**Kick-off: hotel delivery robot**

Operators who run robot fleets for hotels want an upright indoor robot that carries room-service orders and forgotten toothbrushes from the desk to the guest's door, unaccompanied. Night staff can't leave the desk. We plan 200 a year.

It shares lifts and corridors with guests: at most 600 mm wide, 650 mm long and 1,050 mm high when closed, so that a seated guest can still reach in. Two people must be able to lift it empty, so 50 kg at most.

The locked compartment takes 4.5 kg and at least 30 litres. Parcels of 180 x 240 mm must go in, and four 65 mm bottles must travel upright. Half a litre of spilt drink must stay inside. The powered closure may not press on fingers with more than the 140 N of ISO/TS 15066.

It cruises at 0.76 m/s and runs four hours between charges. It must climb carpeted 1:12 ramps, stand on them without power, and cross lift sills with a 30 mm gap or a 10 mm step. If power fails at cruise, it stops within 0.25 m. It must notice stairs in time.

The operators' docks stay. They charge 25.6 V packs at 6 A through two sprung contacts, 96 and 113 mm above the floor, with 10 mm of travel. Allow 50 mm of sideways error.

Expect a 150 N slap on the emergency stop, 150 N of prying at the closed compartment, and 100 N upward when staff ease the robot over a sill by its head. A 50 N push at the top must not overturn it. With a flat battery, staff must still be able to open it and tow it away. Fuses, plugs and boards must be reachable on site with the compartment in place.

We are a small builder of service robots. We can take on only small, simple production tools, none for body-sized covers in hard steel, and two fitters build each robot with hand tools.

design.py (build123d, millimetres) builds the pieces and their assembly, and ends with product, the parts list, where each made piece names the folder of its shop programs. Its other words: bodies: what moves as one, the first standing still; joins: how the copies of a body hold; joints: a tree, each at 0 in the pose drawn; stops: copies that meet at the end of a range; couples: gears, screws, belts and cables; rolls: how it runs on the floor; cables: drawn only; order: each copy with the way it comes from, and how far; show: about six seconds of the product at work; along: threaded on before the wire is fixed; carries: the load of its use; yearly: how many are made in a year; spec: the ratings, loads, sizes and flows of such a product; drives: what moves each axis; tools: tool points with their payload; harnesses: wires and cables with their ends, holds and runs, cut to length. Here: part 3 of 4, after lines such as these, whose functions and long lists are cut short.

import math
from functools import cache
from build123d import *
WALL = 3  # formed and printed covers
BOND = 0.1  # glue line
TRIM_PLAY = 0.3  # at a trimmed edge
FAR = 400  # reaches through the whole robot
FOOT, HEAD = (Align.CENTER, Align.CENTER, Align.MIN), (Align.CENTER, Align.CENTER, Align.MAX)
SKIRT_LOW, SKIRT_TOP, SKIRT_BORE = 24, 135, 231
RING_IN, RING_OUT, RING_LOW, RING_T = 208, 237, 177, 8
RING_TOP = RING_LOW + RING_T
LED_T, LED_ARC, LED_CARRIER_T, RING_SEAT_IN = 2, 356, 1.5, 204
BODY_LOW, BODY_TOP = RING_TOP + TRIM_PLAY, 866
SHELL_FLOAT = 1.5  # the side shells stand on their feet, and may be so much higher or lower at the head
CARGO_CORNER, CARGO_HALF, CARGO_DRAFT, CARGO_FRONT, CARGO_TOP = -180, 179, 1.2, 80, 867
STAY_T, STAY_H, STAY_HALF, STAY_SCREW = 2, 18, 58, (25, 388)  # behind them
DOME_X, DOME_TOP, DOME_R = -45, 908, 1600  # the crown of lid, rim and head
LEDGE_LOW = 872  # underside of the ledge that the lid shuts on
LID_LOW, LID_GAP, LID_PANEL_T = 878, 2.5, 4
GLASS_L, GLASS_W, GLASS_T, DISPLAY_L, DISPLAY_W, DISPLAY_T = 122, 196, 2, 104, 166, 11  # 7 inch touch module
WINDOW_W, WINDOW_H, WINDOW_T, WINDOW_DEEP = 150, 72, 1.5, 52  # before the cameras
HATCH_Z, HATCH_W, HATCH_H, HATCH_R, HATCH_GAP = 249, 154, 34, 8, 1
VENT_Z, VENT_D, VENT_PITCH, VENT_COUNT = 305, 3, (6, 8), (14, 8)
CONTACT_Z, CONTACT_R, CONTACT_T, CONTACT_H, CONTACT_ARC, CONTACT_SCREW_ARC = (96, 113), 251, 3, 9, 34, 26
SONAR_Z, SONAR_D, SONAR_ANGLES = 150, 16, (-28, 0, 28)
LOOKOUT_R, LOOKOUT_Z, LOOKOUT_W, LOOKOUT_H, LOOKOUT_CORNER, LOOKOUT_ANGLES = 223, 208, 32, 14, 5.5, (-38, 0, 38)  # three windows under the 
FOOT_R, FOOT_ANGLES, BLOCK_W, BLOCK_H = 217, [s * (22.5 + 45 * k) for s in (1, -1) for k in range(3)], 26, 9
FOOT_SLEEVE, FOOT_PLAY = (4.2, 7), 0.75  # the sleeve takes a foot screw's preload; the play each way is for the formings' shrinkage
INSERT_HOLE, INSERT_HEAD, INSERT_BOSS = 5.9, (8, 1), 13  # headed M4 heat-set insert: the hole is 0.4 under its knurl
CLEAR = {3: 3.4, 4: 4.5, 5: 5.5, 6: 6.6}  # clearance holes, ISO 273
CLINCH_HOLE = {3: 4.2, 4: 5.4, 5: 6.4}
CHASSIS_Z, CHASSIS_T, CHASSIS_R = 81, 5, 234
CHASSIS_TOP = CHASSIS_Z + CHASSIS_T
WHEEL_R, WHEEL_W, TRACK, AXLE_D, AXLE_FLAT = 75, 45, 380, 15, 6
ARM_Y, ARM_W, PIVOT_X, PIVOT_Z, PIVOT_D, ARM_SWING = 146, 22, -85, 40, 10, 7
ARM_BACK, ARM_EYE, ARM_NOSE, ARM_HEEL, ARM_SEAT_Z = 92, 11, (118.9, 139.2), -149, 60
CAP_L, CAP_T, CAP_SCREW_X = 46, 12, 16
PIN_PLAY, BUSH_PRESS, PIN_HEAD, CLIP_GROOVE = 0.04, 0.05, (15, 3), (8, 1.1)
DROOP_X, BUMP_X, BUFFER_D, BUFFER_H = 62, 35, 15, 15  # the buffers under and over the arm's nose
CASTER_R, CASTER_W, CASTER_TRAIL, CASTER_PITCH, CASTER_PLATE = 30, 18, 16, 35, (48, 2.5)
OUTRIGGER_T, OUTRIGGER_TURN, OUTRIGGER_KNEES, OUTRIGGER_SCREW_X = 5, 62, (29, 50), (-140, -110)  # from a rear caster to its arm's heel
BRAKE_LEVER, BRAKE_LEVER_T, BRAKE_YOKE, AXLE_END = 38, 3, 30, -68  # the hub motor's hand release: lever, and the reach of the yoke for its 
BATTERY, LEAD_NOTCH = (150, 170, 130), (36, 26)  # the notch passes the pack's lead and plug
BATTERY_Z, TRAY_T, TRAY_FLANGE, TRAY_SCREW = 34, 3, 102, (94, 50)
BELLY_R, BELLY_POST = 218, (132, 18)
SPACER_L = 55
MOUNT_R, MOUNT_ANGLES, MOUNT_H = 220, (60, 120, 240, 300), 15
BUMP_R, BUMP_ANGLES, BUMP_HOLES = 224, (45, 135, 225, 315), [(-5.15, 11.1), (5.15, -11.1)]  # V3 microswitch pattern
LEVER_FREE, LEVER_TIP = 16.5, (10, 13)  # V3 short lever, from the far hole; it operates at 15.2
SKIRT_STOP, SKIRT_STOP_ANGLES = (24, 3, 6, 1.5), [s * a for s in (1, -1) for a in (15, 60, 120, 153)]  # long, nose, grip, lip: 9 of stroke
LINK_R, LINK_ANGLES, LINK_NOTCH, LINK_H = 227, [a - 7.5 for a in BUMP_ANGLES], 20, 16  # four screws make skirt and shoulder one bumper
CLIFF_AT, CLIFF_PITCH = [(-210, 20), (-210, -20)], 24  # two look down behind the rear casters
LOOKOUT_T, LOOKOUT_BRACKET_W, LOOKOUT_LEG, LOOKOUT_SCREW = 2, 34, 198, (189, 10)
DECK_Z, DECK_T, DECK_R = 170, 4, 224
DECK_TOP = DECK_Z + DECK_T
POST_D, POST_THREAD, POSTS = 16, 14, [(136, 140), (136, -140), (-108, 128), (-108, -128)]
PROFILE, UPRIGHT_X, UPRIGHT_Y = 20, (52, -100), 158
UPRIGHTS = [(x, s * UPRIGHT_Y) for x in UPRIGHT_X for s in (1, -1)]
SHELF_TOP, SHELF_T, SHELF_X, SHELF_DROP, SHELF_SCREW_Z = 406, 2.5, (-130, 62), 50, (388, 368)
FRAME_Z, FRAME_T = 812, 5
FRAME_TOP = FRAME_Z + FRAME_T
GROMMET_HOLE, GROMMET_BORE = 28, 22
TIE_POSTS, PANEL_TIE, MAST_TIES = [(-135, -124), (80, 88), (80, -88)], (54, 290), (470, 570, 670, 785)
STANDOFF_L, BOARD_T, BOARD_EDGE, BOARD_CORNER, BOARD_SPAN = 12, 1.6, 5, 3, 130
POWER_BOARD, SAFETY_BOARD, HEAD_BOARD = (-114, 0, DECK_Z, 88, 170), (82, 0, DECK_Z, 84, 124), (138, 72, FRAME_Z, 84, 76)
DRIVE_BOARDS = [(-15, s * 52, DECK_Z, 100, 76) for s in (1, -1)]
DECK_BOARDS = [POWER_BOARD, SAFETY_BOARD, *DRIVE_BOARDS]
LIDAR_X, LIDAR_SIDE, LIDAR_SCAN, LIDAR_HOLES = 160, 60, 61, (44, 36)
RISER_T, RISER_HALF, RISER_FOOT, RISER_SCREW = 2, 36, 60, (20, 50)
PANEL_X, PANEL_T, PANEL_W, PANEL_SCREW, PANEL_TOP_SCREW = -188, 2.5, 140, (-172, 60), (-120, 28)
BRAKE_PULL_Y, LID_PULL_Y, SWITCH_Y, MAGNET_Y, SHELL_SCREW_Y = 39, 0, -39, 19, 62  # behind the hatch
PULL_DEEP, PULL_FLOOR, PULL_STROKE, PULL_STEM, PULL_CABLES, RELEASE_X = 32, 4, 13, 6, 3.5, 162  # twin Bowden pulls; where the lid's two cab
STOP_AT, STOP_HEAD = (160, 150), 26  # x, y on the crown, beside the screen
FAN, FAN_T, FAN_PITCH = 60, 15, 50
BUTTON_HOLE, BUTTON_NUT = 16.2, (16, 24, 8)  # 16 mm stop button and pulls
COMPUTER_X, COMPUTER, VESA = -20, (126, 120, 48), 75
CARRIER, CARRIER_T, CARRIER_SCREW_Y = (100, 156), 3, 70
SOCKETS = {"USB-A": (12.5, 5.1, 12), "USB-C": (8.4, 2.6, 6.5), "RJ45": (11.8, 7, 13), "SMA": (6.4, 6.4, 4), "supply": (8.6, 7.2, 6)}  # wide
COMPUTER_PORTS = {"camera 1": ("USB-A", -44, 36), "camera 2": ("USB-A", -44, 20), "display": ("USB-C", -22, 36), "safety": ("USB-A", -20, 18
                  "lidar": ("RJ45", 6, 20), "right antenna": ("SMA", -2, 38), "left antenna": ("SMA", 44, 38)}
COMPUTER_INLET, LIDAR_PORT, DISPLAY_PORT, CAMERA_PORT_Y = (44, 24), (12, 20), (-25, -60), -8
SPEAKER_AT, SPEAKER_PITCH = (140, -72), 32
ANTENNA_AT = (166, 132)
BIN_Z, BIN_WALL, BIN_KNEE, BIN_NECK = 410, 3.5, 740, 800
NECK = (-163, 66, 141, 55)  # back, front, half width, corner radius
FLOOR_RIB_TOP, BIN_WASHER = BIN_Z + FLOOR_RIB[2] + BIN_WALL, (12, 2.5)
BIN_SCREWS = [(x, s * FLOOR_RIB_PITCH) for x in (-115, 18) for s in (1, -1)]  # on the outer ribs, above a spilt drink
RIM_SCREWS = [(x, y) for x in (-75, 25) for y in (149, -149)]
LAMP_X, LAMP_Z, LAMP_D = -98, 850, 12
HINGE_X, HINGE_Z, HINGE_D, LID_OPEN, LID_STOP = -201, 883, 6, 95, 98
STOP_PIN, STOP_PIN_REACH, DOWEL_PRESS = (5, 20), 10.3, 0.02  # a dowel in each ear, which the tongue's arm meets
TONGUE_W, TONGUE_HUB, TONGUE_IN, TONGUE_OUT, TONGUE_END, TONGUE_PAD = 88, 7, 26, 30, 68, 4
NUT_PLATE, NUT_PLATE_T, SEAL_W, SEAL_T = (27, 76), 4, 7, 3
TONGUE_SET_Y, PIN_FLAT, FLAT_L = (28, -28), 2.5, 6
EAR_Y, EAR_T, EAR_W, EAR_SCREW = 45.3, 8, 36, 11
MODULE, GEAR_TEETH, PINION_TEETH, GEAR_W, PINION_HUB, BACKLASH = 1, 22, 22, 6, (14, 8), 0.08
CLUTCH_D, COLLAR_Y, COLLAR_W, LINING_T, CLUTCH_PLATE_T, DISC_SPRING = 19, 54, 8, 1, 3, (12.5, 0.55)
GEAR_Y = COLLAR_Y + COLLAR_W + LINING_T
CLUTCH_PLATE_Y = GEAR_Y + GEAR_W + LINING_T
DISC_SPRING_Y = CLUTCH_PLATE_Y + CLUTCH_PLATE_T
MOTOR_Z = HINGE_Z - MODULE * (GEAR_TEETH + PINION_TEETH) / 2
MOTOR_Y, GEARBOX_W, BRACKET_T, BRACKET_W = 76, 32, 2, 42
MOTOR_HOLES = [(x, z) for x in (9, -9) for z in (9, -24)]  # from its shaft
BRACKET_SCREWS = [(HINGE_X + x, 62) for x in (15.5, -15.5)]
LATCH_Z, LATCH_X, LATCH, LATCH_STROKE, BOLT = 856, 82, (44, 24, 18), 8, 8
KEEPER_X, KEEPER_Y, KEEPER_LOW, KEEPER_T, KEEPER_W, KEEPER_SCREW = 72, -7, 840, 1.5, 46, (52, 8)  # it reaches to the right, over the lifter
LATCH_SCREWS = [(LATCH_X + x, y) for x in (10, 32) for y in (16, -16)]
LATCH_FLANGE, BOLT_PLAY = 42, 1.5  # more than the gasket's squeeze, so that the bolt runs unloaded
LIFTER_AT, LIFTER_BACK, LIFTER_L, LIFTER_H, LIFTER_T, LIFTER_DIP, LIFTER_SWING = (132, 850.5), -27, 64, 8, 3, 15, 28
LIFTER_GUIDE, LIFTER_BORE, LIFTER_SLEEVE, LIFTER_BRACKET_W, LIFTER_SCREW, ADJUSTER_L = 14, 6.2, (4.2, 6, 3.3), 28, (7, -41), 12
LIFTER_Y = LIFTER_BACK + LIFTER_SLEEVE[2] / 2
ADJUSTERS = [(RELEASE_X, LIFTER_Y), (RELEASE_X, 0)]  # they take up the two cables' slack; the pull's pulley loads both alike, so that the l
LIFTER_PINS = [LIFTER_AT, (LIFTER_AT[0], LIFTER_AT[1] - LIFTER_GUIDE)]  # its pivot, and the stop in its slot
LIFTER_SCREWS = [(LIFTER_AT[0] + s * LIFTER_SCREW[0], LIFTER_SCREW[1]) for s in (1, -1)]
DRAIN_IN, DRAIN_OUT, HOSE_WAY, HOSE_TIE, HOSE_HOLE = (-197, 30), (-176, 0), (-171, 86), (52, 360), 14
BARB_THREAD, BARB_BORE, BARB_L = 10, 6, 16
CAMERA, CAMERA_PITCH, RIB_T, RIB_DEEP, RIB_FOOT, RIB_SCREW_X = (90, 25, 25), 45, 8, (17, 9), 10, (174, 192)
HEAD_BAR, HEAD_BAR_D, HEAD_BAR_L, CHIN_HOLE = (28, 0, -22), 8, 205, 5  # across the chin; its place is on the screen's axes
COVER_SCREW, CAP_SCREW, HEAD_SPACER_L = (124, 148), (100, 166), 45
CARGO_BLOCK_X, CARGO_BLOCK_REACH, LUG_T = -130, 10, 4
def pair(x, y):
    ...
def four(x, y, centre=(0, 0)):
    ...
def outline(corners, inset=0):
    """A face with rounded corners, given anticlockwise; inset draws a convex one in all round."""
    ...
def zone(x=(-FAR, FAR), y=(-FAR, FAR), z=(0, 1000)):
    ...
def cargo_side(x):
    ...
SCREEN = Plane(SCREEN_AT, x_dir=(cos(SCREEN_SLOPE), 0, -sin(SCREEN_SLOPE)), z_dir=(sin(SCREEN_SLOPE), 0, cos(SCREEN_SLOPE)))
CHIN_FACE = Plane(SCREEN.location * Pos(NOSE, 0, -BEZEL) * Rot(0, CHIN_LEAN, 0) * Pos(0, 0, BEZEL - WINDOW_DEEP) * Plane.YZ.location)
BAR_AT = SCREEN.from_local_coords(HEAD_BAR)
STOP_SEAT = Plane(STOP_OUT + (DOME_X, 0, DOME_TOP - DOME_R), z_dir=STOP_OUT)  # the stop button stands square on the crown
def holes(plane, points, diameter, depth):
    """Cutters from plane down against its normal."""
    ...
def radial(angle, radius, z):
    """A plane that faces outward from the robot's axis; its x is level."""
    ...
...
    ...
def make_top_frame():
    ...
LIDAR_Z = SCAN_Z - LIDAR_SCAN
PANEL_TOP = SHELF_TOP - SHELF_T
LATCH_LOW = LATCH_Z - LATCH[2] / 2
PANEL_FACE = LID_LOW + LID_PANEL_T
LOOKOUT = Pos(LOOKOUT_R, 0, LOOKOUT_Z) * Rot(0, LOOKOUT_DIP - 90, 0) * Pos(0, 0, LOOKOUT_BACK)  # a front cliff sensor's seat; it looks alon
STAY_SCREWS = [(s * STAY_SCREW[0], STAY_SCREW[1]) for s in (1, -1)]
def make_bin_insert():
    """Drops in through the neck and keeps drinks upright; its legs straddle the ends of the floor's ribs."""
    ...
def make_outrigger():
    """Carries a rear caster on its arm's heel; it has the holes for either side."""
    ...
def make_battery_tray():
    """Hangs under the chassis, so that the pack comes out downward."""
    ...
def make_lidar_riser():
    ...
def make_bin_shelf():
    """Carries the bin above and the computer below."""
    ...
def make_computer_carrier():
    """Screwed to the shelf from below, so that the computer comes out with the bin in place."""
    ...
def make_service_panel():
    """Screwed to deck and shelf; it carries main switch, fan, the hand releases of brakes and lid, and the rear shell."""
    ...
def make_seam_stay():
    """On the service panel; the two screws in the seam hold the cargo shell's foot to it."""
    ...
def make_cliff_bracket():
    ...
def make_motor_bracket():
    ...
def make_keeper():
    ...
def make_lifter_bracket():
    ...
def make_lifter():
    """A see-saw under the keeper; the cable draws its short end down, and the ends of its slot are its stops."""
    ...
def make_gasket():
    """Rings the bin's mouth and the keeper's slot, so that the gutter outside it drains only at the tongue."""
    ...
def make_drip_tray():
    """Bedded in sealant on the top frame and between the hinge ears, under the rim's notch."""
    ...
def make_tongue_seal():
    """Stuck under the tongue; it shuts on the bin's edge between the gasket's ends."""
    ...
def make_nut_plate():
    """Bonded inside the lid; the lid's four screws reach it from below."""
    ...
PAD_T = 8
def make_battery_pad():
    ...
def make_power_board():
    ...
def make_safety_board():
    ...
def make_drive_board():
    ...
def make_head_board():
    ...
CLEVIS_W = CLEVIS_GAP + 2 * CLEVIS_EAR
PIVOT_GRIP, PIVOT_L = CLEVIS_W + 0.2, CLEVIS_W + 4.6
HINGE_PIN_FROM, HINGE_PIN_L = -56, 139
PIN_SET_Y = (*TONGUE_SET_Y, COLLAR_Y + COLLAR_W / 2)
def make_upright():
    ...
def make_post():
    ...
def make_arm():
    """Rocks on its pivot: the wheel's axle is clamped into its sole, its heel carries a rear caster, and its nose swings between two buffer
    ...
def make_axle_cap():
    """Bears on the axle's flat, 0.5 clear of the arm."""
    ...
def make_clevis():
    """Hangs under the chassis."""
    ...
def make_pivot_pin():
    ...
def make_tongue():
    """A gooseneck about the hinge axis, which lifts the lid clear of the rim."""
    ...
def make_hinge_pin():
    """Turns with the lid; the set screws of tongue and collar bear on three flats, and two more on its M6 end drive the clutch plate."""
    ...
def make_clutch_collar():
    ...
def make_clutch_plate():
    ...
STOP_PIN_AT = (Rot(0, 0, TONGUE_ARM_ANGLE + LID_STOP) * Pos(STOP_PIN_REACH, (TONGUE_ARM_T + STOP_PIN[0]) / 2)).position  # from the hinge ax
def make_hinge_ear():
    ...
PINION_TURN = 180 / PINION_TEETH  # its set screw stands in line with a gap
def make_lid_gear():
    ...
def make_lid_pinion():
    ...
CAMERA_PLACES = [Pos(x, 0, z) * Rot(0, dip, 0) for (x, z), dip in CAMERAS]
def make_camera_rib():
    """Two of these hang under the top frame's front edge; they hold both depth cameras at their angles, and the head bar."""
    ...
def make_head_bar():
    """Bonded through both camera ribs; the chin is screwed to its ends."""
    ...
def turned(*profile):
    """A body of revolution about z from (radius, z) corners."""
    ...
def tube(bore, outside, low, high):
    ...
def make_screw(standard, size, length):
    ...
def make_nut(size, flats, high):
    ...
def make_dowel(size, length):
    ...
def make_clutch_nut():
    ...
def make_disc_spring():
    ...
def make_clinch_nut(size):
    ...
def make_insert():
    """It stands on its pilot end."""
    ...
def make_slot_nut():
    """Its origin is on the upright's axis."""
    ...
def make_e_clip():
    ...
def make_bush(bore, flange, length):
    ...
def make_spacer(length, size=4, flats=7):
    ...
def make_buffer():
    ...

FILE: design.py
def make_bumper_mount():
    return turned((0, -6), (2, -6), (2, 0), (7.5, 0), (7.5, 2), (5, MOUNT_H / 2), (7.5, MOUNT_H - 2), (7.5, MOUNT_H), (2, MOUNT_H), (2, MOUNT_H - 6), (0, MOUNT_H - 6))


def make_grommet():
    bore, hole = GROMMET_BORE / 2, GROMMET_HOLE / 2
    return turned((bore + 1, -2), (hole + 1, -2), (hole + 1, 0), (hole, 0), (hole, DECK_T), (hole + 1, DECK_T), (hole + 1, DECK_T + 2), (bore + 1, DECK_T + 2), (bore, DECK_T), (bore, 0))


HUB_R, HUB_BEARING_Z = 60, (-19.5, 10.5)


def make_hub_stator():
    """Axle, wound stack and brake magnet of a hub motor; z points outboard. The leads leave by the neck at the inner end, whose yoke takes the release cable on either hand."""
    shoulder = ARM_Y + ARM_W / 2 - TRACK / 2
    r, tip = AXLE_D / 2, AXLE_END - BRAKE_LEVER_T - 0.2
    with BuildPart() as stator:
        add(turned((0, tip - 1.5), (6, tip - 1.5), (6, tip), (4, tip), (4, AXLE_END), (6, AXLE_END), (6, -56), (r, -56), (r, shoulder), (10, shoulder), (10, -19.5), (r, -19.5), (r, -10.5),
                   (10, -10.5), (10, -9.5), (37, -9.5), (37, -12), (51, -12), (51, 12), (37, 12), (37, 6.5), (10, 6.5), (10, 10.5), (r, 10.5), (r, 19.5), (0, 19.5)))
        add(zone((-10, 10), (AXLE_FLAT, 10), (-56, shoulder)), mode=Mode.SUBTRACT)
        with BuildSketch(Plane.XY.offset(AXLE_END)):
            Rectangle(10, BRAKE_LEVER, align=(Align.CENTER, Align.MAX))
            with Locations((0, -BRAKE_LEVER)):
                Rectangle(2 * BRAKE_YOKE, 8)
        extrude(amount=2)
        with Locations((0, -BRAKE_LEVER, AXLE_END)), GridLocations(2 * BRAKE_YOKE - 3, 0, 2, 1):
            Box(3, 8, 7, align=HEAD)
        add(holes(Plane.YZ.offset(BRAKE_YOKE), [(-BRAKE_LEVER, AXLE_END - BRAKE_LEVER_T)], 3.4, 2 * BRAKE_YOKE), mode=Mode.SUBTRACT)
    return stator.part


def make_brake_lever():
    """Turned by 18 N, its ball ramp draws the brake's armature back through the hollow axle; the brake's springs return it."""
    with BuildPart() as lever:
        with BuildSketch(Plane.XY.offset(AXLE_END - 0.1)):
            Circle(9)
            with Locations((0, -BRAKE_LEVER / 2)):
                SlotCenterToCenter(BRAKE_LEVER, 9, rotation=90)
            add(circles((8.1, [(0, 0)]), (4, [(0, -BRAKE_LEVER)])), mode=Mode.SUBTRACT)
        extrude(amount=-BRAKE_LEVER_T)
    return lever.part


def make_hub_rotor():
    """The shell, with the brake's friction disc on its outer bearing boss."""
    return turned((11, -21), (HUB_R, -21), (HUB_R, 21), (30, 21), (26, 22.5), (0, 22.5), (0, 20.5), (14, 20.5), (14, 19.5), (16, 19.5), (16, 6.7), (33, 6.7), (33, 9), (20, 9), (22, 17), (52, 17),
                  (52, -17), (22, -17), (20, -10.5), (16, -10.5), (16, -19.5), (11, -19.5))


def make_tyre():
    with BuildPart() as tyre:
        Cylinder(WHEEL_R, WHEEL_W)
        fillet(tyre.edges().filter_by(GeomType.CIRCLE), 8)
        Hole(HUB_R)
    return tyre.part


def make_caster_plate():
    side, thick = CASTER_PLATE
    with BuildPart() as plate:
        with BuildSketch():
            RectangleRounded(side, side, 5)
            add(circles((CLEAR[5], four(CASTER_PITCH / 2, CASTER_PITCH / 2))), mode=Mode.SUBTRACT)
        extrude(amount=-thick)
        add(turned((0, -thick), (17, -thick), (17, -7), (5, -7), (5, -12.2), (8, -12.2), (8, -14), (0, -14)))
    return plate.part


def make_caster_fork():
    axle = CASTER_R - CHASSIS_Z
    with BuildPart() as fork:
        extrude(Plane.XZ * outline([(12, -12, 0), (-12, -12, 0), (-CASTER_TRAIL - 9, axle - 7, 5), (-CASTER_TRAIL + 7, axle - 7, 5)]), CASTER_W / 2 + 3, both=True)
        Box(FAR, CASTER_W + 0.6, FAR, mode=Mode.SUBTRACT)
        add(tube(10.2, 35, -12.1, -7.1))
        add(holes(Plane.XZ.offset(CASTER_W / 2 + 3.5), [(-CASTER_TRAIL, axle)], 6, CASTER_W + 7))
    return fork.part


def make_caster_wheel():
    with BuildPart() as wheel:
        Cylinder(CASTER_R, CASTER_W)
        fillet(wheel.edges().filter_by(GeomType.CIRCLE), 5)
        Hole(3.05)
    return wheel.part


def case(length, width, high, radius):
    with BuildPart() as block:
        with BuildSketch():
            RectangleRounded(length, width, radius)
        extrude(amount=high)
    return block.part


def socket(kind, x, y, z, into):
    """The hollow of a socket whose mouth is at x."""
    wide, high, deep = SOCKETS[kind]
    return zone(sorted((x, x + into * deep)), (y - wide / 2, y + wide / 2), (z - high / 2, z + high / 2))


def make_battery():
    with BuildPart() as pack:
        add(case(*BATTERY, 8))
        fillet(pack.faces().filter_by(Axis.Z).edges(), 3)
    return pack.part


def make_bumper_switch():
    with BuildPart() as switch:
        add(case(16, 28, 10, 2))
        add(holes(Plane.XY.offset(10), BUMP_HOLES, 3.1, 10), mode=Mode.SUBTRACT)
        with BuildSketch(Plane.XY.offset(3)):
            Polygon((7, -11), (9, -11), *[(LEVER_X, y) for y in LEVER_TIP], (LEVER_X - 0.6, LEVER_TIP[1]), (8.5, -9), (7, -9), align=None)
        extrude(amount=4)
    return switch.part


def make_cliff_sensor():
    with BuildPart() as sensor:
        add([case(14, CLIFF_PITCH + 8, 2, 3), case(14, 16, 10, 1)])
        Cylinder(4, 2, align=HEAD)
        add(holes(Plane.XY.offset(2), pair(0, CLIFF_PITCH / 2), CLEAR[3], 2), mode=Mode.SUBTRACT)
    return sensor.part


SONAR_R, SONAR_L = 249, 21


def make_sonar():
    r = SONAR_D / 2 - BOND
    return turned((0, -SONAR_L), (10, -SONAR_L), (10, -8), (r, -8), (r, -1), (r - 1, 0), (0, 0))


def make_led_strip():
    return band(LED_R + BOND, LED_T, RING_T)


def make_lidar():
    with BuildPart() as lidar:
        add(case(LIDAR_SIDE, LIDAR_SIDE, 44, 6))
        add(turned((0, 44), (24, 44), (27, 78), (28, 78), (28, 84), (26, 86), (0, 86)))
        add(holes(under(0), four(LIDAR_HOLES[0] / 2, LIDAR_HOLES[1] / 2), 3, 6), mode=Mode.SUBTRACT)
        add([socket(kind, -LIDAR_SIDE / 2, s * LIDAR_PORT[0], LIDAR_PORT[1], 1) for kind, s in (("supply", 1), ("RJ45", -1))], mode=Mode.SUBTRACT)
    return lidar.part


def make_computer():
    length, width, high = COMPUTER
    with BuildPart() as computer:
        add(case(*COMPUTER, 6))
        with GridLocations(0, 8, 1, 13):
            Box(length, 5, 8, align=FOOT, mode=Mode.SUBTRACT)
        add(holes(Plane.XY.offset(high), four(VESA / 2, VESA / 2), 4, 8), mode=Mode.SUBTRACT)
        add([socket(kind, length / 2, y, z, -1) for kind, y, z in COMPUTER_PORTS.values()] + [socket("supply", -length / 2, *COMPUTER_INLET, 1)], mode=Mode.SUBTRACT)
    return computer.part


def make_fan():
    with BuildPart() as fan:
        with BuildSketch():
            RectangleRounded(FAN, FAN, 4)
            add(circles((FAN - 3, [(0, 0)]), (CLEAR[4], four(FAN_PITCH / 2, FAN_PITCH / 2))), mode=Mode.SUBTRACT)
            Circle(13)
            with PolarLocations(20, 7):
                Rectangle(19, 1.2, rotation=25)
        extrude(amount=FAN_T)
    return fan.part


STOP_DEEP, SWITCH_DEEP = 32, 17


def make_stop_button():
    return turned((0, -STOP_DEEP), (7.5, -STOP_DEEP), (7.5, -14), (8, -14), (8, 0), (10, 0), (10, 4), (6, 4), (6, 11), (STOP_HEAD / 2, 11), (STOP_HEAD / 2, 17), (9, 20), (0, 20))


def make_pull_body():
    """The bulkhead of a twin Bowden pull; the knob's stem ends in the cables' equaliser, which runs between two stops."""
    stem, floor = PULL_STEM / 2 + 0.05, PULL_FLOOR - PULL_DEEP
    return turned((0, -PULL_DEEP), (7.5, -PULL_DEEP), (7.5, -14), (8, -14), (8, 0), (10, 0), (10, 3), (stem, 3), (stem, floor + 3 + PULL_STROKE), (6, floor + 3 + PULL_STROKE), (6, floor), (0, floor))


def pull_knob():
    stem, floor = PULL_STEM / 2, PULL_FLOOR - PULL_DEEP
    return turned((0, floor), (5.9, floor), (5.9, floor + 3), (stem, floor + 3), (stem, 9), (9, 11), (9, 20), (7, 22), (0, 22))


def make_brake_knob():
    """Held out, it frees both brakes and tows the robot, by hand or on a strap through its eye; let go, the brakes close."""
    with BuildPart() as knob:
        add(pull_knob())
        add(holes(Plane.YZ.offset(10), [(0, 16)], 6, 20), mode=Mode.SUBTRACT)
    return knob.part


def make_release_knob():
    """Unlocked with a key and pulled, it draws the latch's bolt and then works the lid lifter."""
    with BuildPart() as knob:
        add(pull_knob())
        add([tube(11, 12, 21.5, 22), zone((-3.5, 3.5), (-0.8, 0.8), (13, 22))], mode=Mode.SUBTRACT)
    return knob.part


def make_cable_adjuster():
    with BuildPart() as adjuster:
        add([make_nut(3.2, 8, 5), tube(3.2, 6, -ADJUSTER_L, 0)])
    return adjuster.part


def make_hose_barb():
    with BuildPart() as barb:
        add([make_nut(BARB_BORE, 13, 4), tube(BARB_BORE, BARB_THREAD, -FRAME_T, 0)])
        add(turned((BARB_BORE / 2, 4), (4, 4), (4, 9), (4.5, 9), (3.8, BARB_L), (BARB_BORE / 2, BARB_L)))
    return barb.part


def make_main_switch():
    with BuildPart() as switch:
        Box(21, 15, 2, align=FOOT)
        Box(19, 12.7, 11, align=HEAD)
        with GridLocations(7, 0, 2, 1):
            Box(0.8, 4.8, SWITCH_DEEP, align=HEAD)
        with BuildSketch(Plane.XZ):
            Polygon((-8.3, 2), (8.3, 2), (8.3, 5), (-8.3, 3), align=None)
        extrude(amount=5, both=True)
    return switch.part


def make_camera():
    """x is its line of sight, from the middle of its back."""
    width, high, deep = CAMERA
    with BuildPart() as camera:
        with BuildSketch(Plane.YZ):
            SlotOverall(width, high)
        extrude(amount=deep)
        add(holes(Plane.YZ.offset(deep), [(y, 0) for y in (-32, -17, 12, 33)], 9, 1), mode=Mode.SUBTRACT)
        add(holes(Plane.YZ.offset(4), [(s * CAMERA_PITCH / 2, 0) for s in (1, -1)], 3, 4), mode=Mode.SUBTRACT)
        add(socket("USB-C", 0, CAMERA_PORT_Y, 0, 1), mode=Mode.SUBTRACT)
    return camera.part


def make_display():
    with BuildPart() as display:
        add(Pos(0, 0, -GLASS_T) * case(GLASS_L, GLASS_W, GLASS_T, 15))
        Box(DISPLAY_L, DISPLAY_W, GLASS_T + DISPLAY_T, align=HEAD)
        Box(91, 152, 0.3, align=HEAD, mode=Mode.SUBTRACT)  # active area
        add(Pos(*DISPLAY_PORT, -GLASS_T - DISPLAY_T) * Rot(0, -90, 0) * socket("USB-C", 0, 0, 0, 1), mode=Mode.SUBTRACT)
    return display.part


def make_speaker():
    with BuildPart() as speaker:
        add([case(40, 40, 2, 4), turned((0, 2), (17, 2), (11, 9), (11, 16), (0, 16))])
        Cone(15, 5, 5, align=FOOT, mode=Mode.SUBTRACT)
        add(holes(Plane.XY.offset(2), four(SPEAKER_PITCH / 2, SPEAKER_PITCH / 2), CLEAR[3], 2), mode=Mode.SUBTRACT)
    return speaker.part


SMA_D, SMA_L = 6.35, 14  # 1/4-36 bulkhead thread


def make_antenna():
    return turned((0, -SMA_L), (SMA_D / 2, -SMA_L), (SMA_D / 2, 0), (6, 0), (6, 8), (4, 42), (0, 43))


LAMP_L, LAMP_GRIP = 12, 4.2


def make_bin_light():
    return turned((0, -LAMP_L), (LAMP_D / 2 - 0.5, -LAMP_L), (LAMP_D / 2 + 0.4, -LAMP_GRIP), (LAMP_D / 2, -LAMP_GRIP), (LAMP_D / 2, 0), (9, 0), (8, 2), (4, 4), (0, 4))


GEARBOX_T = 22


def make_lid_motor():
    """Worm gearbox, motor and encoder; the origin is where the shaft leaves the mounting face."""
    with BuildPart() as motor:
        with BuildSketch(Plane.XZ), Locations((0, -8)):
            RectangleRounded(GEARBOX_W, 46, 4)
        extrude(amount=-GEARBOX_T)
        add(holes(Plane.XY.offset(-31), [(0, 13)], 24.4, 45))
        add(holes(Plane.XZ, MOTOR_HOLES, 3, 6) + holes(Plane.XZ, [(0, 0)], HINGE_D, 20) + holes(Plane.XZ.offset(-8), [(0, 0)], 22, 8.2), mode=Mode.SUBTRACT)
    return motor.part


def make_lid_motor_shaft():
    out = MOTOR_Y - GEAR_Y + PINION_HUB[1]
    with BuildPart() as shaft:
        add(holes(Plane.XZ.offset(out), [(0, 0)], HINGE_D - PIN_PLAY, out + 19) + holes(Plane.XZ.offset(-8.1), [(0, 0)], 21, 8))
        add(zone((-5, 5), (-out, -4), (PIN_FLAT, 5)), mode=Mode.SUBTRACT)
    return shaft.part


def make_latch():
    length, width, high = LATCH
    with BuildPart() as latch:
        Box(*LATCH, align=(Align.MIN, Align.CENTER, Align.CENTER))
        add(Pos(length / 2, 0, -high / 2) * case(length, LATCH_FLANGE, 1.5, 2))
        add(holes(Plane.XY, [(x - LATCH_X, y) for x, y in LATCH_SCREWS], CLEAR[3], high), mode=Mode.SUBTRACT)
        Box(40, BOLT + 0.2, BOLT + 0.2, mode=Mode.SUBTRACT)
        add(zone((20, 24 + LATCH_STROKE), (-6.2, 6.2), (-6.2, 6.2)), mode=Mode.SUBTRACT)
    return latch.part


def make_latch_bolt():
    """Its sloped nose lets the keeper push it back."""
    tip = KEEPER_X - LATCH_STROKE / 2 - LATCH_X
    with BuildPart() as bolt:
        with BuildSketch(Plane.XZ):
            Polygon((tip, -BOLT / 2), (24, -BOLT / 2), (24, BOLT / 2), (tip + 7.5, BOLT / 2), (tip, 0.5 - BOLT / 2), align=None)
        extrude(amount=BOLT / 2, both=True)
        add(zone((20, 24), (-6, 6), (-6, 6)))
    return bolt.part


# ================================================================ assembly
SIDES = (1, -1)
UP, DOWN, FORWARD, BACKWARD = Rot(0, 0, 0), Rot(180, 0, 0), Rot(0, 90, 0), Rot(0, -90, 0)
OUTBOARD = {1: Rot(-90, 0, 0), -1: Rot(0, 0, 180) * Rot(-90, 0, 0)}


def facing(way, z, points):
    return [Pos(x, y, z) * way for x, y in points]


def flanking(x, y, z):
    """A left and a right place, each with its z outboard."""
    return [Pos(x, s * y, z) * OUTBOARD[s] for s in SIDES]


def on_hinge(y):
    return Pos(HINGE_X, y, HINGE_Z) * OUTBOARD[1]


def board_place(board):
    return Pos(board[0], board[1], board[2] + STANDOFF_L)


def placed(part, places):
    return [place * part for place in places]


BOARDS = [*DECK_BOARDS, HEAD_BOARD]
CLIFF_PLACES = [Rot(0, 0, a) * LOOKOUT for a in LOOKOUT_ANGLES] + facing(Rot(0, 0, -90), CHASSIS_TOP, CLIFF_AT)
CAMERA_MOUNTS = [CAMERA_PLACES[0], CAMERA_PLACES[1] * DOWN]  # the lower one is turned over, so that the plugs pass each other
HUBS = flanking(0, TRACK / 2, WHEEL_R)
PULLS = [Pos(PANEL_X, y, HATCH_Z) * BACKWARD for y in (BRAKE_PULL_Y, LID_PULL_Y)]
LIFTER_FIXINGS = [Pos(x, LIFTER_BACK, z) * OUTBOARD[1] for x, z in LIFTER_PINS]
SHELF_FIXINGS = [Pos(x, y, z) * OUTBOARD[-1 if y > 0 else 1] for z in SHELF_SCREW_Z for x, y in UPRIGHTS]
CAP_Z = WHEEL_R - AXLE_FLAT - CAP_T
BELLY_Z = CHASSIS_Z - SPACER_L - WALL
CARRIER_Z = SHELF_TOP - SHELF_T - CARRIER_T
COMPUTER_Z = CARRIER_Z - COMPUTER[2]
LAMP_Y = NECK[2] - BIN_WALL + 0.3
LED_START = 60
SLEEVE_L = LUG_T + 2 * SHELL_FLOAT

if __name__ == "__main__":
    assembly = Compound(children=[
        Pos(0, 0, CHASSIS_Z) * make_chassis(),  # Chassis-1
        *placed(make_caster_plate(), CASTER_PLACES),  # Caster plate
        *placed(make_caster_fork(), facing(UP, CHASSIS_Z, CASTERS)),  # Caster fork
        *placed(make_caster_wheel(), [Pos(x - CASTER_TRAIL, y, CASTER_R) * OUTBOARD[1] for x, y in CASTERS]),  # Caster wheel
        *placed(make_screw("ISO7380", 5, 8), facing(DOWN, CHASSIS_Z - CASTER_PLATE[1], CASTER_SCREWS)),  # Caster screw
        *placed(make_clevis(), facing(DOWN, CHASSIS_Z, pair(PIVOT_X, ARM_Y))),  # Clevis
        *placed(make_screw("ISO4762", 5, 12), facing(UP, CHASSIS_TOP, CLEVIS_SCREWS)),  # Clevis screw
        *placed(make_arm(), facing(UP, 0, pair(0, ARM_Y))),  # Arm
        *placed(make_bush(PIVOT_D, 18, 10), [Pos(PIVOT_X, s * ARM_Y + e * ARM_W / 2, PIVOT_Z) * OUTBOARD[e] for s in SIDES for e in SIDES]),  # Arm bush
        *placed(make_pivot_pin(), flanking(PIVOT_X, ARM_Y - CLEVIS_W / 2, PIVOT_Z)),  # Pivot pin
        *placed(make_e_clip(), flanking(PIVOT_X, ARM_Y - CLEVIS_W / 2 + PIVOT_GRIP + 0.05, PIVOT_Z)),  # Clip
        *placed(make_hub_stator(), HUBS),  # Hub stator
        *placed(make_hub_rotor(), HUBS),  # Hub rotor
        *placed(make_brake_lever(), HUBS),  # Brake lever
        *placed(tube(AXLE_D, 20.4, 0, 9), [hub * Pos(0, 0, z) for hub in HUBS for z in HUB_BEARING_Z]),  # Hub inner ring
        *placed(tube(20.5, 32, 0, 9), [hub * Pos(0, 0, z) for hub in HUBS for z in HUB_BEARING_Z]),  # Hub outer ring
        *placed(make_tyre(), HUBS),  # Tyre
        *placed(make_axle_cap(), facing(UP, CAP_Z, pair(0, ARM_Y))),  # Axle cap
        *placed(make_screw("ISO4762", 6, 25), facing(DOWN, CAP_Z, [(x * CAP_SCREW_X, s * ARM_Y) for s in SIDES for x in SIDES])),  # Axle screw
        *placed(make_outrigger(), OUTRIGGERS),  # Outrigger
        *placed(make_screw("ISO7380", 6, 16), facing(UP, ARM_SEAT_Z + OUTRIGGER_T, OUTRIGGER_SCREWS)),  # Outrigger screw
        *placed(make_buffer(), facing(UP, CHASSIS_TOP, pair(DROOP_X, ARM_Y)) + facing(DOWN, DECK_Z, pair(BUMP_X, ARM_Y))),  # Buffer
        Pos(0, 0, BATTERY_Z) * make_battery(),  # Battery-1
        Location() * make_battery_tray(),  # Battery tray-1
        *placed(make_screw("ISO7380", 5, 8), facing(DOWN, CHASSIS_Z - TRAY_T, four(*TRAY_SCREW))),  # Tray screw
        Pos(0, 0, DECK_Z - PAD_T) * make_battery_pad(),  # Battery pad-1
        Pos(0, 0, BELLY_Z) * make_belly_cover(),  # Belly cover-1
        *placed(make_spacer(SPACER_L), facing(DOWN, CHASSIS_Z, four(*BELLY_POST)) + facing(UP, FRAME_TOP, RIM_SCREWS) + facing(UP, DECK_TOP, TIE_POSTS)),  # Spacer
        *placed(make_screw("ISO7380", 4, 10), facing(DOWN, BELLY_Z, four(*BELLY_POST))),  # Belly screw
        Location() * make_skirt(),  # Skirt-1
        *placed(make_skirt_block(), [Rot(0, 0, a) for a in MOUNT_ANGLES]),  # Skirt block
        *placed(make_striker(), [Rot(0, 0, a) for a in BUMP_ANGLES]),  # Striker
        *placed(make_skirt_lug(), [Rot(0, 0, a) for a in LINK_ANGLES]),  # Skirt lug
        *placed(make_skirt_stop(), [Rot(0, 0, a) for a in SKIRT_STOP_ANGLES]),  # Skirt stop
        *placed(make_bumper_mount(), facing(DOWN, CHASSIS_Z, MOUNTS)),  # Bumper mount
        *placed(make_screw("ISO4762", 4, 8), facing(DOWN, CHASSIS_Z - MOUNT_H - LUG_T, MOUNTS)),  # Skirt screw
        Location() * make_contact_holder(),  # Contact holder-1
        *placed(make_charging_strip(), [Pos(0, 0, z) * Rot(0, 0, 180) for z in CONTACT_Z]),  # Charging strip
        *placed(tube(*CONTACT_SLEEVE, -HOLDER_T, 0), [plane.offset(-CONTACT_T).location for plane in CONTACT_SCREWS]),  # Contact sleeve
        *placed(make_screw("ISO10642", 3, 16), [plane.offset(-0.04).location for plane in CONTACT_SCREWS]),  # Contact screw
        *placed(make_nut(3, *M3_NUT), [plane.offset(-CONTACT_T - HOLDER_T - k * (M3_NUT[1] + TERMINAL_T * (plane.origin.Y < 0))).location * DOWN for k in (0, 1) for plane in CONTACT_SCREWS]),  # Contact nut
        *placed(make_bumper_switch(), BUMP_PLACES),  # Bumper switch
        *placed(make_screw("ISO4762", 3, 16), facing(UP, CHASSIS_TOP + 10, BUMP_SCREWS)),  # Switch screw
        *placed(make_cliff_sensor(), CLIFF_PLACES),  # Cliff sensor
        *placed(make_cliff_bracket(), [Rot(0, 0, a) for a in LOOKOUT_ANGLES]),  # Cliff bracket
        *placed(make_screw("ISO7380", 3, 6), [place * Pos(*p, 2) for place in CLIFF_PLACES for p in pair(0, CLIFF_PITCH / 2)] + facing(UP, DECK_TOP + LOOKOUT_T, LOOKOUT_SCREWS)),  # Cliff screw
        *placed(make_sonar(), [radial(a, SONAR_R, SONAR_Z).location for a in SONAR_ANGLES]),  # Sonar
        *placed(make_post(), facing(UP, CHASSIS_TOP, POSTS)),  # Post
        *placed(make_screw("ISO4762", 6, 16), facing(DOWN, CHASSIS_Z, POSTS) + facing(UP, DECK_TOP, POSTS)),  # Post screw
        Pos(0, 0, DECK_Z) * make_deck(),  # Deck-1
        *placed(make_grommet(), facing(UP, DECK_Z, DECK_GROMMETS)),  # Grommet
        *placed(make_upright(), facing(UP, DECK_TOP, UPRIGHTS)),  # Upright
        *placed(make_screw("ISO4762", 5, 16), facing(DOWN, DECK_Z, UPRIGHTS) + facing(UP, FRAME_TOP, UPRIGHTS)),  # Upright screw
        Location() * make_bin_shelf(),  # Bin shelf-1
        *placed(make_slot_nut(), SHELF_FIXINGS),  # Slot nut
        *placed(make_screw("ISO7380", 5, 8), [place * Pos(0, 0, PROFILE / 2 + SHELF_T) for place in SHELF_FIXINGS]),  # Shelf screw
        Pos(0, 0, FRAME_Z) * make_top_frame(),  # Top frame-1
        board_place(POWER_BOARD) * make_power_board(),  # Power board-1
        board_place(SAFETY_BOARD) * make_safety_board(),  # Safety board-1
        board_place(HEAD_BOARD) * make_head_board(),  # Head board-1
        *placed(make_drive_board(), [board_place(board) for board in DRIVE_BOARDS]),  # Drive board
        *placed(tube(3, CLINCH_HOLE[3], 0, STANDOFF_L), [p for board in BOARDS for p in facing(UP, board[2], board_holes(board))]),  # Standoff
        *placed(make_screw("ISO4762", 3, 6), [p for board in BOARDS for p in facing(UP, board[2] + STANDOFF_L + BOARD_T, board_holes(board))]),  # Board screw
        Location() * make_lidar_riser(),  # Lidar riser-1
        *placed(make_screw("ISO7380", 4, 6), facing(UP, DECK_TOP + RISER_T, RISER_SCREWS)),  # Riser screw
        Pos(LIDAR_X, 0, LIDAR_Z) * make_lidar(),  # Lidar-1
        *placed(make_screw("ISO7380", 3, 6), facing(DOWN, LIDAR_Z - RISER_T, LIDAR_SCREWS)),  # Lidar screw
        Pos(COMPUTER_X, 0, COMPUTER_Z) * make_computer(),  # Computer-1
        *placed(make_screw("ISO7380", 4, 8), facing(UP, CARRIER_Z + CARRIER_T, COMPUTER_SCREWS)),  # Computer screw
        Pos(0, 0, CARRIER_Z) * make_computer_carrier(),  # Computer carrier-1
        *placed(make_clinch_nut(4), facing(UP, SHELF_TOP, SHELF_NUTS)),  # Shelf nut
        *placed(make_screw("ISO7380", 4, 8), facing(DOWN, CARRIER_Z, CARRIER_SCREWS)),  # Carrier screw
        Location() * make_service_panel(),  # Service panel-1
        *placed(make_screw("ISO7380", 4, 8), facing(UP, DECK_TOP + PANEL_T, pair(*PANEL_SCREW)) + facing(DOWN, PANEL_TOP - PANEL_T, pair(*PANEL_TOP_SCREW))),  # Panel screw
        PULLS[0] * make_pull_body(),  # Brake pull-1
        PULLS[0] * make_brake_knob(),  # Brake knob-1
        PULLS[1] * make_pull_body(),  # Release pull-1

        PULLS[1] * make_release_knob(),  # Release knob-1
        *placed(make_nut(*BUTTON_NUT), [place * Pos(0, 0, -PANEL_T) * DOWN for place in PULLS]),  # Pull nut
        STOP_SEAT.location * make_stop_button(),  # Stop button-1
        STOP_SEAT.offset(-WALL - BOND).location * DOWN * make_nut(*BUTTON_NUT),  # Stop nut-1
        Pos(PANEL_X, SWITCH_Y, HATCH_Z) * BACKWARD * Rot(0, 0, 90) * make_main_switch(),  # Main switch-1
        Pos(PANEL_X + PANEL_T, 0, VENT_Z) * FORWARD * make_fan(),  # Fan-1
        *placed(make_screw("ISO7380", 4, 20), [Pos(PANEL_X + PANEL_T + FAN_T, y, z) * FORWARD for y, z in FAN_SCREWS]),  # Fan screw
        *placed(make_clinch_nut(4), [Pos(PANEL_X, y, z) * BACKWARD for y, z in FAN_SCREWS]),  # Fan nut
        Location() * make_shoulder(),  # Shoulder-1
        *placed(make_shoulder_lug(), [Rot(0, 0, a) for a in LINK_ANGLES]),  # Shoulder lug
        *placed(make_insert(), facing(UP, SKIRT_TOP, LINKS)),  # Shoulder insert
        *placed(make_screw("ISO4762", 4, LINK_H), facing(DOWN, SKIRT_TOP + BLOCK_H - LINK_H, LINKS)),  # Shoulder screw
        *placed(make_ring_seat(), [Pos(0, 0, DECK_TOP) * Rot(0, 0, 90 * k) for k in range(4)]),  # Ring seat
        *placed(make_light_ring(), [Pos(0, 0, RING_LOW) * Rot(0, 0, 90 * k) for k in range(4)]),  # Light ring
        Pos(0, 0, (DECK_TOP + RING_TOP) / 2) * Rot(0, 0, LED_START + LED_ARC / 2) * make_led_carrier(),  # LED carrier-1
        Pos(0, 0, RING_TOP - RING_T / 2) * Rot(0, 0, LED_START + LED_ARC / 2) * make_led_strip(),  # LED strip-1
        Location() * make_left_shell(),  # Left shell-1
        Location() * make_right_shell(),  # Right shell-1
        Location() * make_rear_shell(),  # Rear shell-1
        Location() * make_cargo_shell(),  # Cargo shell-1
        *placed(make_foot_block(), [Pos(0, 0, RING_TOP) * Rot(0, 0, a) for a in FOOT_ANGLES]),  # Foot block
        *placed(make_insert(), facing(UP, RING_TOP, FEET)),  # Foot insert
        *placed(tube(*FOOT_SLEEVE, 0, RING_TOP - DECK_TOP), facing(UP, DECK_TOP, FEET)),  # Foot sleeve
        *placed(make_screw("ISO4762", 4, 25), facing(DOWN, DECK_Z, FEET)),  # Foot screw
        Location() * make_left_joint_strip(),  # Left joint strip-1
        Location() * make_right_joint_strip(),  # Right joint strip-1
        Location() * make_front_joint_strip(),  # Front joint strip-1
        Location() * make_left_slot_liner(),  # Left slot liner-1
        Location() * make_right_slot_liner(),  # Right slot liner-1
        Location() * make_seam_bow(),  # Seam bow-1
        Location() * make_seam_stay(),  # Seam stay-1
        *placed(make_screw("ISO7380", 4, 8), [*(Pos(PANEL_X - STAY_T, y, z) * BACKWARD for y, z in STAY_SCREWS), *(plane.location for plane in SEAM_SCREWS)]),  # Seam screw
        *placed(make_seam_trim(), [Pos(0, s * (cargo_side(0) - 1.5 * WALL - BOND)) * Rot(0, 0, s * CARGO_DRAFT) * Plane.XZ.offset(-WALL / 2).location for s in SIDES]),  # Seam trim
        *placed(make_cargo_block(), CARGO_BLOCKS),  # Cargo block
        *placed(make_screw("ISO7380", 4, 8), facing(UP, FRAME_TOP + LUG_T, CARGO_SCREWS)),  # Cargo screw
        Location() * make_hatch(),  # Hatch-1
        Location() * make_hatch_frame(),  # Hatch frame-1
        *placed(make_clinch_nut(4), [Pos(PANEL_X + PANEL_T, y, z) * FORWARD for y, z in SHELL_SCREWS + STAY_SCREWS]),  # Shell nut
        *placed(make_screw("ISO7380", 4, 10), [Pos(PANEL_X - LUG_T, y, z) * BACKWARD for y, z in SHELL_SCREWS]),  # Shell screw
        *placed(tube(0, 10, 0, 3), [Pos(PANEL_X, s * MAGNET_Y, HATCH_Z) * BACKWARD for s in SIDES]),  # Magnet
        Location() * make_bin(),  # Bin-1
        *placed(make_clinch_nut(5), facing(DOWN, SHELF_TOP - SHELF_T, BIN_SCREWS)),  # Bin nut
        *placed(tube(5.3, 12, 0, FLOOR_RIB_TOP - BIN_WALL - SHELF_TOP), facing(UP, SHELF_TOP, BIN_SCREWS)),  # Bin spacer
        *placed(tube(5, BIN_WASHER[0], 0, BIN_WASHER[1]), facing(UP, FLOOR_RIB_TOP, BIN_SCREWS)),  # Bin washer
        *placed(make_screw("ISO7380", 5, 30), facing(UP, FLOOR_RIB_TOP + BIN_WASHER[1], BIN_SCREWS)),  # Bin screw
        Location() * make_bin_insert(),  # Bin insert-1
        *placed(make_bin_light(), [Pos(LAMP_X, s * LAMP_Y, LAMP_Z) * OUTBOARD[-s] for s in SIDES]),  # Bin light
        Location() * make_rim(),  # Rim-1
        *placed(make_screw("ISO7380", 4, 10), facing(UP, LEDGE_LOW + WALL + BOND, RIM_SCREWS)),  # Rim screw
        Pos(0, 0, LEDGE_LOW + WALL) * make_gasket(),  # Gasket-1
        Location() * make_lid(),  # Lid-1
        Location() * make_hinge_cap(),  # Hinge cap-1
        Pos(0, 0, LID_LOW) * make_lid_panel(),  # Lid panel-1
        Pos(0, 0, PANEL_FACE) * make_nut_plate(),  # Nut plate-1
        *placed(make_screw("ISO7380", 4, 12), facing(DOWN, LID_LOW - TONGUE_PAD, LID_SCREWS)),  # Lid screw
        Pos(NECK[0] + BIN_WALL / 2, 0, LID_LOW - TONGUE_PAD - SEAL_T) * make_tongue_seal(),  # Tongue seal-1
        Pos(HINGE_X, 0, HINGE_Z) * make_tongue(),  # Tongue-1
        on_hinge(HINGE_PIN_FROM) * make_hinge_pin(),  # Hinge pin-1
        *placed(make_hinge_ear(), facing(UP, FRAME_TOP, pair(HINGE_X, EAR_Y + EAR_T / 2))),  # Hinge ear
        *placed(make_bush(HINGE_D, 12, 8), [Pos(HINGE_X, s * EAR_Y, HINGE_Z) * OUTBOARD[-s] for s in SIDES]),  # Hinge bush
        *placed(make_dowel(*STOP_PIN), [Pos(HINGE_X + STOP_PIN_AT.X, s * (EAR_Y + EAR_T), HINGE_Z + STOP_PIN_AT.Y) * OUTBOARD[-s] for s in SIDES]),  # Stop pin
        *placed(make_screw("ISO4762", 4, 12), facing(DOWN, FRAME_Z, EAR_SCREWS)),  # Ear screw
        on_hinge(COLLAR_Y) * make_clutch_collar(),  # Clutch collar-1
        *placed(tube(6.2, CLUTCH_D, 0, LINING_T), [on_hinge(y) for y in (GEAR_Y - LINING_T, GEAR_Y + GEAR_W)]),  # Clutch lining
        on_hinge(GEAR_Y) * Rot(0, 0, -90) * make_lid_gear(),  # Lid gear-1
        on_hinge(CLUTCH_PLATE_Y) * make_clutch_plate(),  # Clutch plate-1
        *placed(make_disc_spring(), [on_hinge(DISC_SPRING_Y + k * DISC_SPRING[1]) for k in (0, 1)]),  # Disc spring
        on_hinge(DISC_SPRING_Y + 2 * DISC_SPRING[1]) * make_clutch_nut(),  # Clutch nut-1
        Pos(HINGE_X, GEAR_Y + GEAR_W, MOTOR_Z) * OUTBOARD[-1] * Rot(0, 0, -90 - PINION_TURN) * make_lid_pinion(),  # Lid pinion-1
        *placed(make_screw("ISO4026", 4, 4), facing(UP, HINGE_Z + PIN_FLAT + 4, [(HINGE_X, y) for y in PIN_SET_Y]) + facing(UP, MOTOR_Z + PIN_FLAT + 4, [(HINGE_X, GEAR_Y - PINION_HUB[1] / 2)])
                + facing(FORWARD, HINGE_Z, [(HINGE_X + (HINGE_D - PIN_PLAY) / 2 + 4, PIN_SET_Y[-1])])),  # Set screw
        Pos(HINGE_X, MOTOR_Y, MOTOR_Z) * make_lid_motor(),  # Lid motor-1
        Pos(HINGE_X, MOTOR_Y, MOTOR_Z) * make_lid_motor_shaft(),  # Lid motor shaft-1
        Location() * make_motor_bracket(),  # Motor bracket-1
        *placed(make_screw("ISO7380", 3, 6), [Pos(HINGE_X + x, MOTOR_Y - BRACKET_T, MOTOR_Z + z) * OUTBOARD[-1] for x, z in MOTOR_HOLES]),  # Motor screw
        *placed(make_screw("ISO7380", 4, 6), facing(UP, FRAME_TOP + BRACKET_T, BRACKET_SCREWS)),  # Bracket screw
        Location() * make_keeper(),  # Keeper-1
        *placed(make_clinch_nut(4), facing(UP, PANEL_FACE + KEEPER_T, pair(*KEEPER_SCREW))),  # Keeper nut
        *placed(make_screw("ISO7380", 4, 8), facing(DOWN, LID_LOW, pair(*KEEPER_SCREW))),  # Keeper screw
        Pos(LATCH_X, 0, LATCH_Z) * make_latch(),  # Latch-1
        Pos(LATCH_X, 0, LATCH_Z) * make_latch_bolt(),  # Latch bolt-1
        *placed(make_screw("ISO7380", 3, 6), facing(UP, LATCH_LOW + 1.5, LATCH_SCREWS)),  # Latch screw
        *placed(make_spacer(LATCH_LOW - FRAME_TOP, 3, 5.5), facing(UP, FRAME_TOP, LATCH_SCREWS)),  # Latch spacer
        Location() * make_lifter_bracket(),  # Lifter bracket-1
        Pos(LIFTER_AT[0], LIFTER_Y + LIFTER_T / 2, LIFTER_AT[1]) * Plane.XZ.location * Rot(0, 0, LIFTER_DIP) * make_lifter(),  # Lifter-1
        *placed(tube(*LIFTER_SLEEVE[:2], 0, LIFTER_SLEEVE[2]), LIFTER_FIXINGS),  # Lifter sleeve
        *placed(make_screw("ISO7380", 4, 8), [place * Pos(0, 0, LIFTER_SLEEVE[2]) for place in LIFTER_FIXINGS] + facing(UP, FRAME_TOP + LIFTER_T, LIFTER_SCREWS)),  # Lifter screw
        *placed(make_cable_adjuster(), facing(DOWN, FRAME_Z, ADJUSTERS)),  # Cable adjuster
        Location() * make_drip_tray(),  # Drip tray-1
        *placed(make_hose_barb(), [Pos(*DRAIN_IN, FRAME_Z) * DOWN, Pos(*DRAIN_OUT, CHASSIS_TOP)]),  # Hose barb
        *placed(make_camera_rib(), facing(UP, 0, pair(0, CAMERA_PITCH / 2))),  # Camera rib
        *placed(make_screw("ISO4762", 4, 12), facing(UP, FRAME_TOP, RIB_SCREWS)),  # Rib screw
        *placed(make_camera(), CAMERA_MOUNTS),  # Camera
        *placed(make_screw("ISO4762", 3, 20), [CAMERA_PLACES[0] * Pos(p) * BACKWARD for p in pair(-RIB_DEEP[0], CAMERA_PITCH / 2)]),  # Camera screw
        *placed(make_screw("ISO4762", 3, 12), [CAMERA_PLACES[1] * Pos(p) * BACKWARD for p in pair(-RIB_DEEP[1], CAMERA_PITCH / 2)]),  # Lower camera screw
        Pos(BAR_AT) * Pos(0, -HEAD_BAR_L / 2) * OUTBOARD[1] * make_head_bar(),  # Head bar-1
        *placed(make_screw("ISO7380", 4, 10), flanking(BAR_AT.X, HEAD_BAR_L / 2 + WALL + TRIM_PLAY, BAR_AT.Z)),  # Chin screw
        Pos(*SPEAKER_AT, FRAME_TOP) * make_speaker(),  # Speaker-1
        *placed(make_screw("ISO7380", 3, 6), facing(UP, FRAME_TOP + 2, SPEAKER_SCREWS)),  # Speaker screw
        *placed(make_antenna(), facing(UP, FRAME_TOP, pair(*ANTENNA_AT))),  # Antenna
        *placed(make_nut(SMA_D, 9, 2), facing(DOWN, FRAME_Z, pair(*ANTENNA_AT))),  # Antenna nut
        *placed(make_spacer(HEAD_SPACER_L), facing(UP, FRAME_TOP, pair(*COVER_SCREW))),  # Head spacer
        Location() * make_chin(),  # Chin-1
        CHIN_FACE.offset(-WINDOW_T).location * make_camera_window(),  # Camera window-1
        Location() * make_head_cover(),  # Head cover-1
        SCREEN.location * make_display(),  # Display-1
        Pos(DOME_X, 0, DOME_TOP - DOME_R) * Rot(0, STRIP_DIP - 90, 0) * make_bright_strip(),  # Bright strip-1
        Location() * make_left_cheek(),  # Left cheek-1
        Location() * make_left_spine_cap(),  # Left spine cap-1
        Location() * make_right_cheek(),  # Right cheek-1
        Location() * make_right_spine_cap(),  # Right spine cap-1
        *placed(tube(4.2, 6, 0, SLEEVE_L), facing(UP, FRAME_TOP, pair(*CAP_SCREW))),  # Cap sleeve
        *placed(make_screw("ISO7380", 4, 12), facing(UP, FRAME_TOP + SLEEVE_L, pair(*CAP_SCREW))),  # Cap screw
        *placed(make_screw("ISO7380", 4, 8), facing(UP, BODY_TOP + BOND, pair(*COVER_SCREW))),  # Head screw
    ])

# ================================================================ product
SILVER, PALE_SILVER, BLACK, BLACK_PAINT = "#8c8e94 paint", "#b4b3b6 paint", "#1e1f21 plastic", "#1e1f21 paint"
HUB_MOTOR = "brushless hub motor 24 V 100 W, 150 mm PU tyre, two 6002-2RS bearings, Hall sensors, 4096-count encoder and spring-applied brake 24 V 6 W 3.2 N m with hand-release lever"
CASTER = "swivel castor 60 mm, 16 mm offset, ball race, plate with 35 mm hole square"
LID_MOTOR = "worm gear motor 24 V 6 W, 500:1, 6.5 rpm, 2.2 N m, self-locking, with encoder"
SOLENOID = "solenoid latch actuator 24 V 10 W, sprung bolt, 8 mm stroke, with closed switch and a socket for a hand-release cable"
BRAKE_PULL = "twin Bowden pull cable 3 mm x 0.5 m, sprung knob with eye, M16 bulkhead"
LID_PULL = "twin Bowden pull cable 3 mm x 0.9 m over a balancing pulley, sprung knob with key lock, M16 bulkhead"
COARSE = {3: 0.5, 4: 0.7, 5: 0.8, 6: 1, 10: 1.5}


def made(folder, material, finish):
    return {"folder": folder, "material": material, "finish": finish}


def bought(name, finish=None, grams=None, **more):
    return {"bought": name} | ({"finish": finish, "grams": grams} if finish else {}) | more


def stud(size, length, pitch=None):
    return {"male": True, "d": size, "pitch": pitch or COARSE[size], "from": [0, 0, 0], "to": [0, 0, -length]}


def sockets(size, mouths, into, pitch=None):
    return [{"male": False, "d": size, "pitch": pitch or COARSE[size], "from": list(p), "to": [a + b for a, b in zip(p, into)]} for p in mouths]


HEADED_INSERT = bought("headed brass heat-set insert M4 x 9, knurl 6.3 for a 5.9 hole", "brass", 1.5, material="brass", threads=sockets(4, [(0, 0, 0)], (0, 0, BLOCK_H + INSERT_HEAD[1])))

# Every screw and stud carries a locking patch (DIN 267-28), which its name leaves out
PIECES = {
    # running gear
    "Chassis": made("chassis", "mild steel S235", "zinc steel"),
    "Caster plate": bought(CASTER, "zinc steel", 110),
    "Caster fork": bought(CASTER, "zinc steel", 70),
    "Caster wheel": bought(CASTER, "dark grey plastic", 70),
    "Caster screw": bought("ISO7380 M5x8"),
    "Clevis": made("clevis", "aluminium 6061-T6", "aluminium"),
    "Clevis screw": bought("ISO4762 M5x12"),
    "Arm": made("arm", "aluminium 6061-T6", "aluminium"),
    "Arm bush": bought("flanged polymer plain bearing 10 x 12 x 10", "dark grey plastic", 1, material="acetal (POM)"),
    "Pivot pin": made("pivot_pin", "stainless steel 303", "stainless steel"),
    "Clip": bought("DIN6799 8"),
    "Hub stator": bought(HUB_MOTOR, "steel", 1660),
    "Hub rotor": bought(HUB_MOTOR, "aluminium", 1190),
    "Brake lever": bought(HUB_MOTOR, "zinc steel", 12),
    "Hub inner ring": bought(HUB_MOTOR, "steel", 10),
    "Hub outer ring": bought(HUB_MOTOR, "steel", 20),
    "Tyre": bought(HUB_MOTOR, "black rubber", 330),
    "Axle cap": made("axle_cap", "aluminium 6061-T6", "aluminium"),
    "Axle screw": bought("ISO4762 M6x25"),
    "Outrigger": made("outrigger", "structural steel S355", "zinc steel"),
    "Outrigger screw": bought("ISO7380 M6x16"),
    "Buffer": bought("rubber buffer 15 x 15 with M4 stud", "black rubber", 6, material="rubber NR", threads=[stud(4, 6)]),
    # battery, bumper and low sensors
    "Battery": bought("LiFePO4 battery pack 25.6 V 20 Ah with BMS, thermistor, 30 A fuse and a charge gauge on CAN", "#23406e plastic", 5600),
    "Battery tray": made("battery_tray", "steel DC01", "zinc steel"),
    "Tray screw": bought("ISO7380 M5x8"),
    "Battery pad": made("battery_pad", "foam", "black rubber"),
    "Belly cover": made("belly_cover", "ABS", BLACK),
    "Spacer": bought("hexagon spacer M4 x 55, male and female", "zinc steel", 17, threads=[stud(4, 6), *sockets(4, [(0, 0, SPACER_L)], (0, 0, -10))]),
    "Belly screw": bought("ISO7380 M4x10"),
    "Skirt": made("skirt", "ABS", BLACK),
    "Skirt block": made("skirt_block", "ABS", BLACK),
    "Striker": made("striker", "ABS", BLACK),
    "Skirt lug": made("skirt_lug", "PA12", BLACK),
    "Skirt stop": bought("EPDM edge trim for 5 mm plate, 24 mm long", "black rubber", 1, material="rubber EPDM"),
    "Bumper mount": bought("waisted rubber mount 15 x 15, M4 male and female", "black rubber", 8, material="rubber NR", threads=[stud(4, 6), *sockets(4, [(0, 0, MOUNT_H)], (0, 0, -6))]),
    "Skirt screw": bought("ISO4762 M4x8"),
    "Contact holder": made("contact_holder", "PA12", BLACK),
    "Charging strip": made("charging_strip", "brass C260", "nickel"),
    "Contact sleeve": bought("nickel-plated brass spacer sleeve 3.2 x 4.5 x 7", "nickel", 0.5, material="brass"),
    "Contact screw": bought("ISO10642 M3x16"),
    "Contact nut": bought("ISO4032 M3"),
    "Bumper switch": bought("V3 short-lever microswitch 0.5 N, normally closed, with leads", "black plastic", 8),
    "Switch screw": bought("ISO4762 M3x16"),
    "Cliff sensor": bought("infrared time-of-flight cliff sensor 0.6 m, 5 V, open collector", "black plastic", 5),
    "Cliff bracket": made("cliff_bracket", "steel DC01", "zinc steel"),
    "Cliff screw": bought("ISO7380 M3x6"),
    "Sonar": bought("ultrasonic range sensor 16 mm 5 V", "dark grey plastic", 10),
    # frame and electrics
    "Post": made("post", "free-cutting steel 11SMnPb30", "zinc steel"),
    "Post screw": bought("ISO4762 M6x16"),
    "Deck": made("deck", "mild steel S235", "zinc steel"),
    "Grommet": bought("rubber grommet 22 for a 28 hole", "black rubber", 3, material="rubber"),
    "Upright": made("upright", "aluminium 6063-T6", "aluminium"),
    "Upright screw": bought("ISO4762 M5x16"),
    "Bin shelf": made("bin_shelf", "steel DC01", "zinc steel"),
    "Slot nut": bought("T-slot nut M5 for slot 6", "zinc steel", 2, threads=sockets(5, [(0, 0, 9.2)], (0, 0, -4.2))),
    "Shelf screw": bought("ISO7380 M5x8"),
    "Top frame": made("top_frame", "aluminium 5052-H32", "aluminium"),
    "Power board": made("power_board", "FR4", "green plastic"),
    "Safety board": made("safety_board", "FR4", "green plastic"),
    "Head board": made("head_board", "FR4", "green plastic"),
    "Drive board": made("drive_board", "FR4", "green plastic"),
    "Standoff": bought("STANDOFF M3x12"),
    "Board screw": bought("ISO4762 M3x6"),
    "Lidar riser": made("lidar_riser", "steel DC01", "zinc steel"),
    "Riser screw": bought("ISO7380 M4x6"),
    "Lidar": bought("2D lidar 25 m 270 degrees, Ethernet, 12 V 4 W", "black plastic", 250, threads=sockets(3, [(x - LIDAR_X, y, 0) for x, y in LIDAR_SCREWS], (0, 0, 6))),
    "Lidar screw": bought("ISO7380 M3x6"),
    "Computer": bought("fanless computer 12 to 36 V 35 W with Wi-Fi and 4G, VESA 75", "dark grey paint", 1100, material="aluminium", threads=sockets(4, [(x - COMPUTER_X, y, COMPUTER[2]) for x, y in COMPUTER_SCREWS], (0, 0, -8))),
    "Computer screw": bought("ISO7380 M4x8"),
    "Computer carrier": made("computer_carrier", "aluminium 5052-H32", "aluminium"),
    "Shelf nut": bought("CLINCH M4"),
    "Carrier screw": bought("ISO7380 M4x8"),
    "Service panel": made("service_panel", "steel DC01", "zinc steel"),
    "Panel screw": bought("ISO7380 M4x8"),
    "Stop button": bought("emergency stop button 16 mm, two normally closed contacts, 24 V 1 A", "red plastic", 25, threads=[stud(16, 14, 1)]),
    "Stop nut": bought("ISO4035 M16x1"),
    "Brake pull": bought(BRAKE_PULL, "zinc steel", 35, threads=[stud(16, 14, 1)]),
    "Brake knob": bought(BRAKE_PULL, "blue plastic", 12),
    "Release pull": bought(LID_PULL, "zinc steel", 35, threads=[stud(16, 14, 1)]),
    "Release knob": bought(LID_PULL, "chrome", 25),
    "Pull nut": bought("ISO4035 M16x1"),
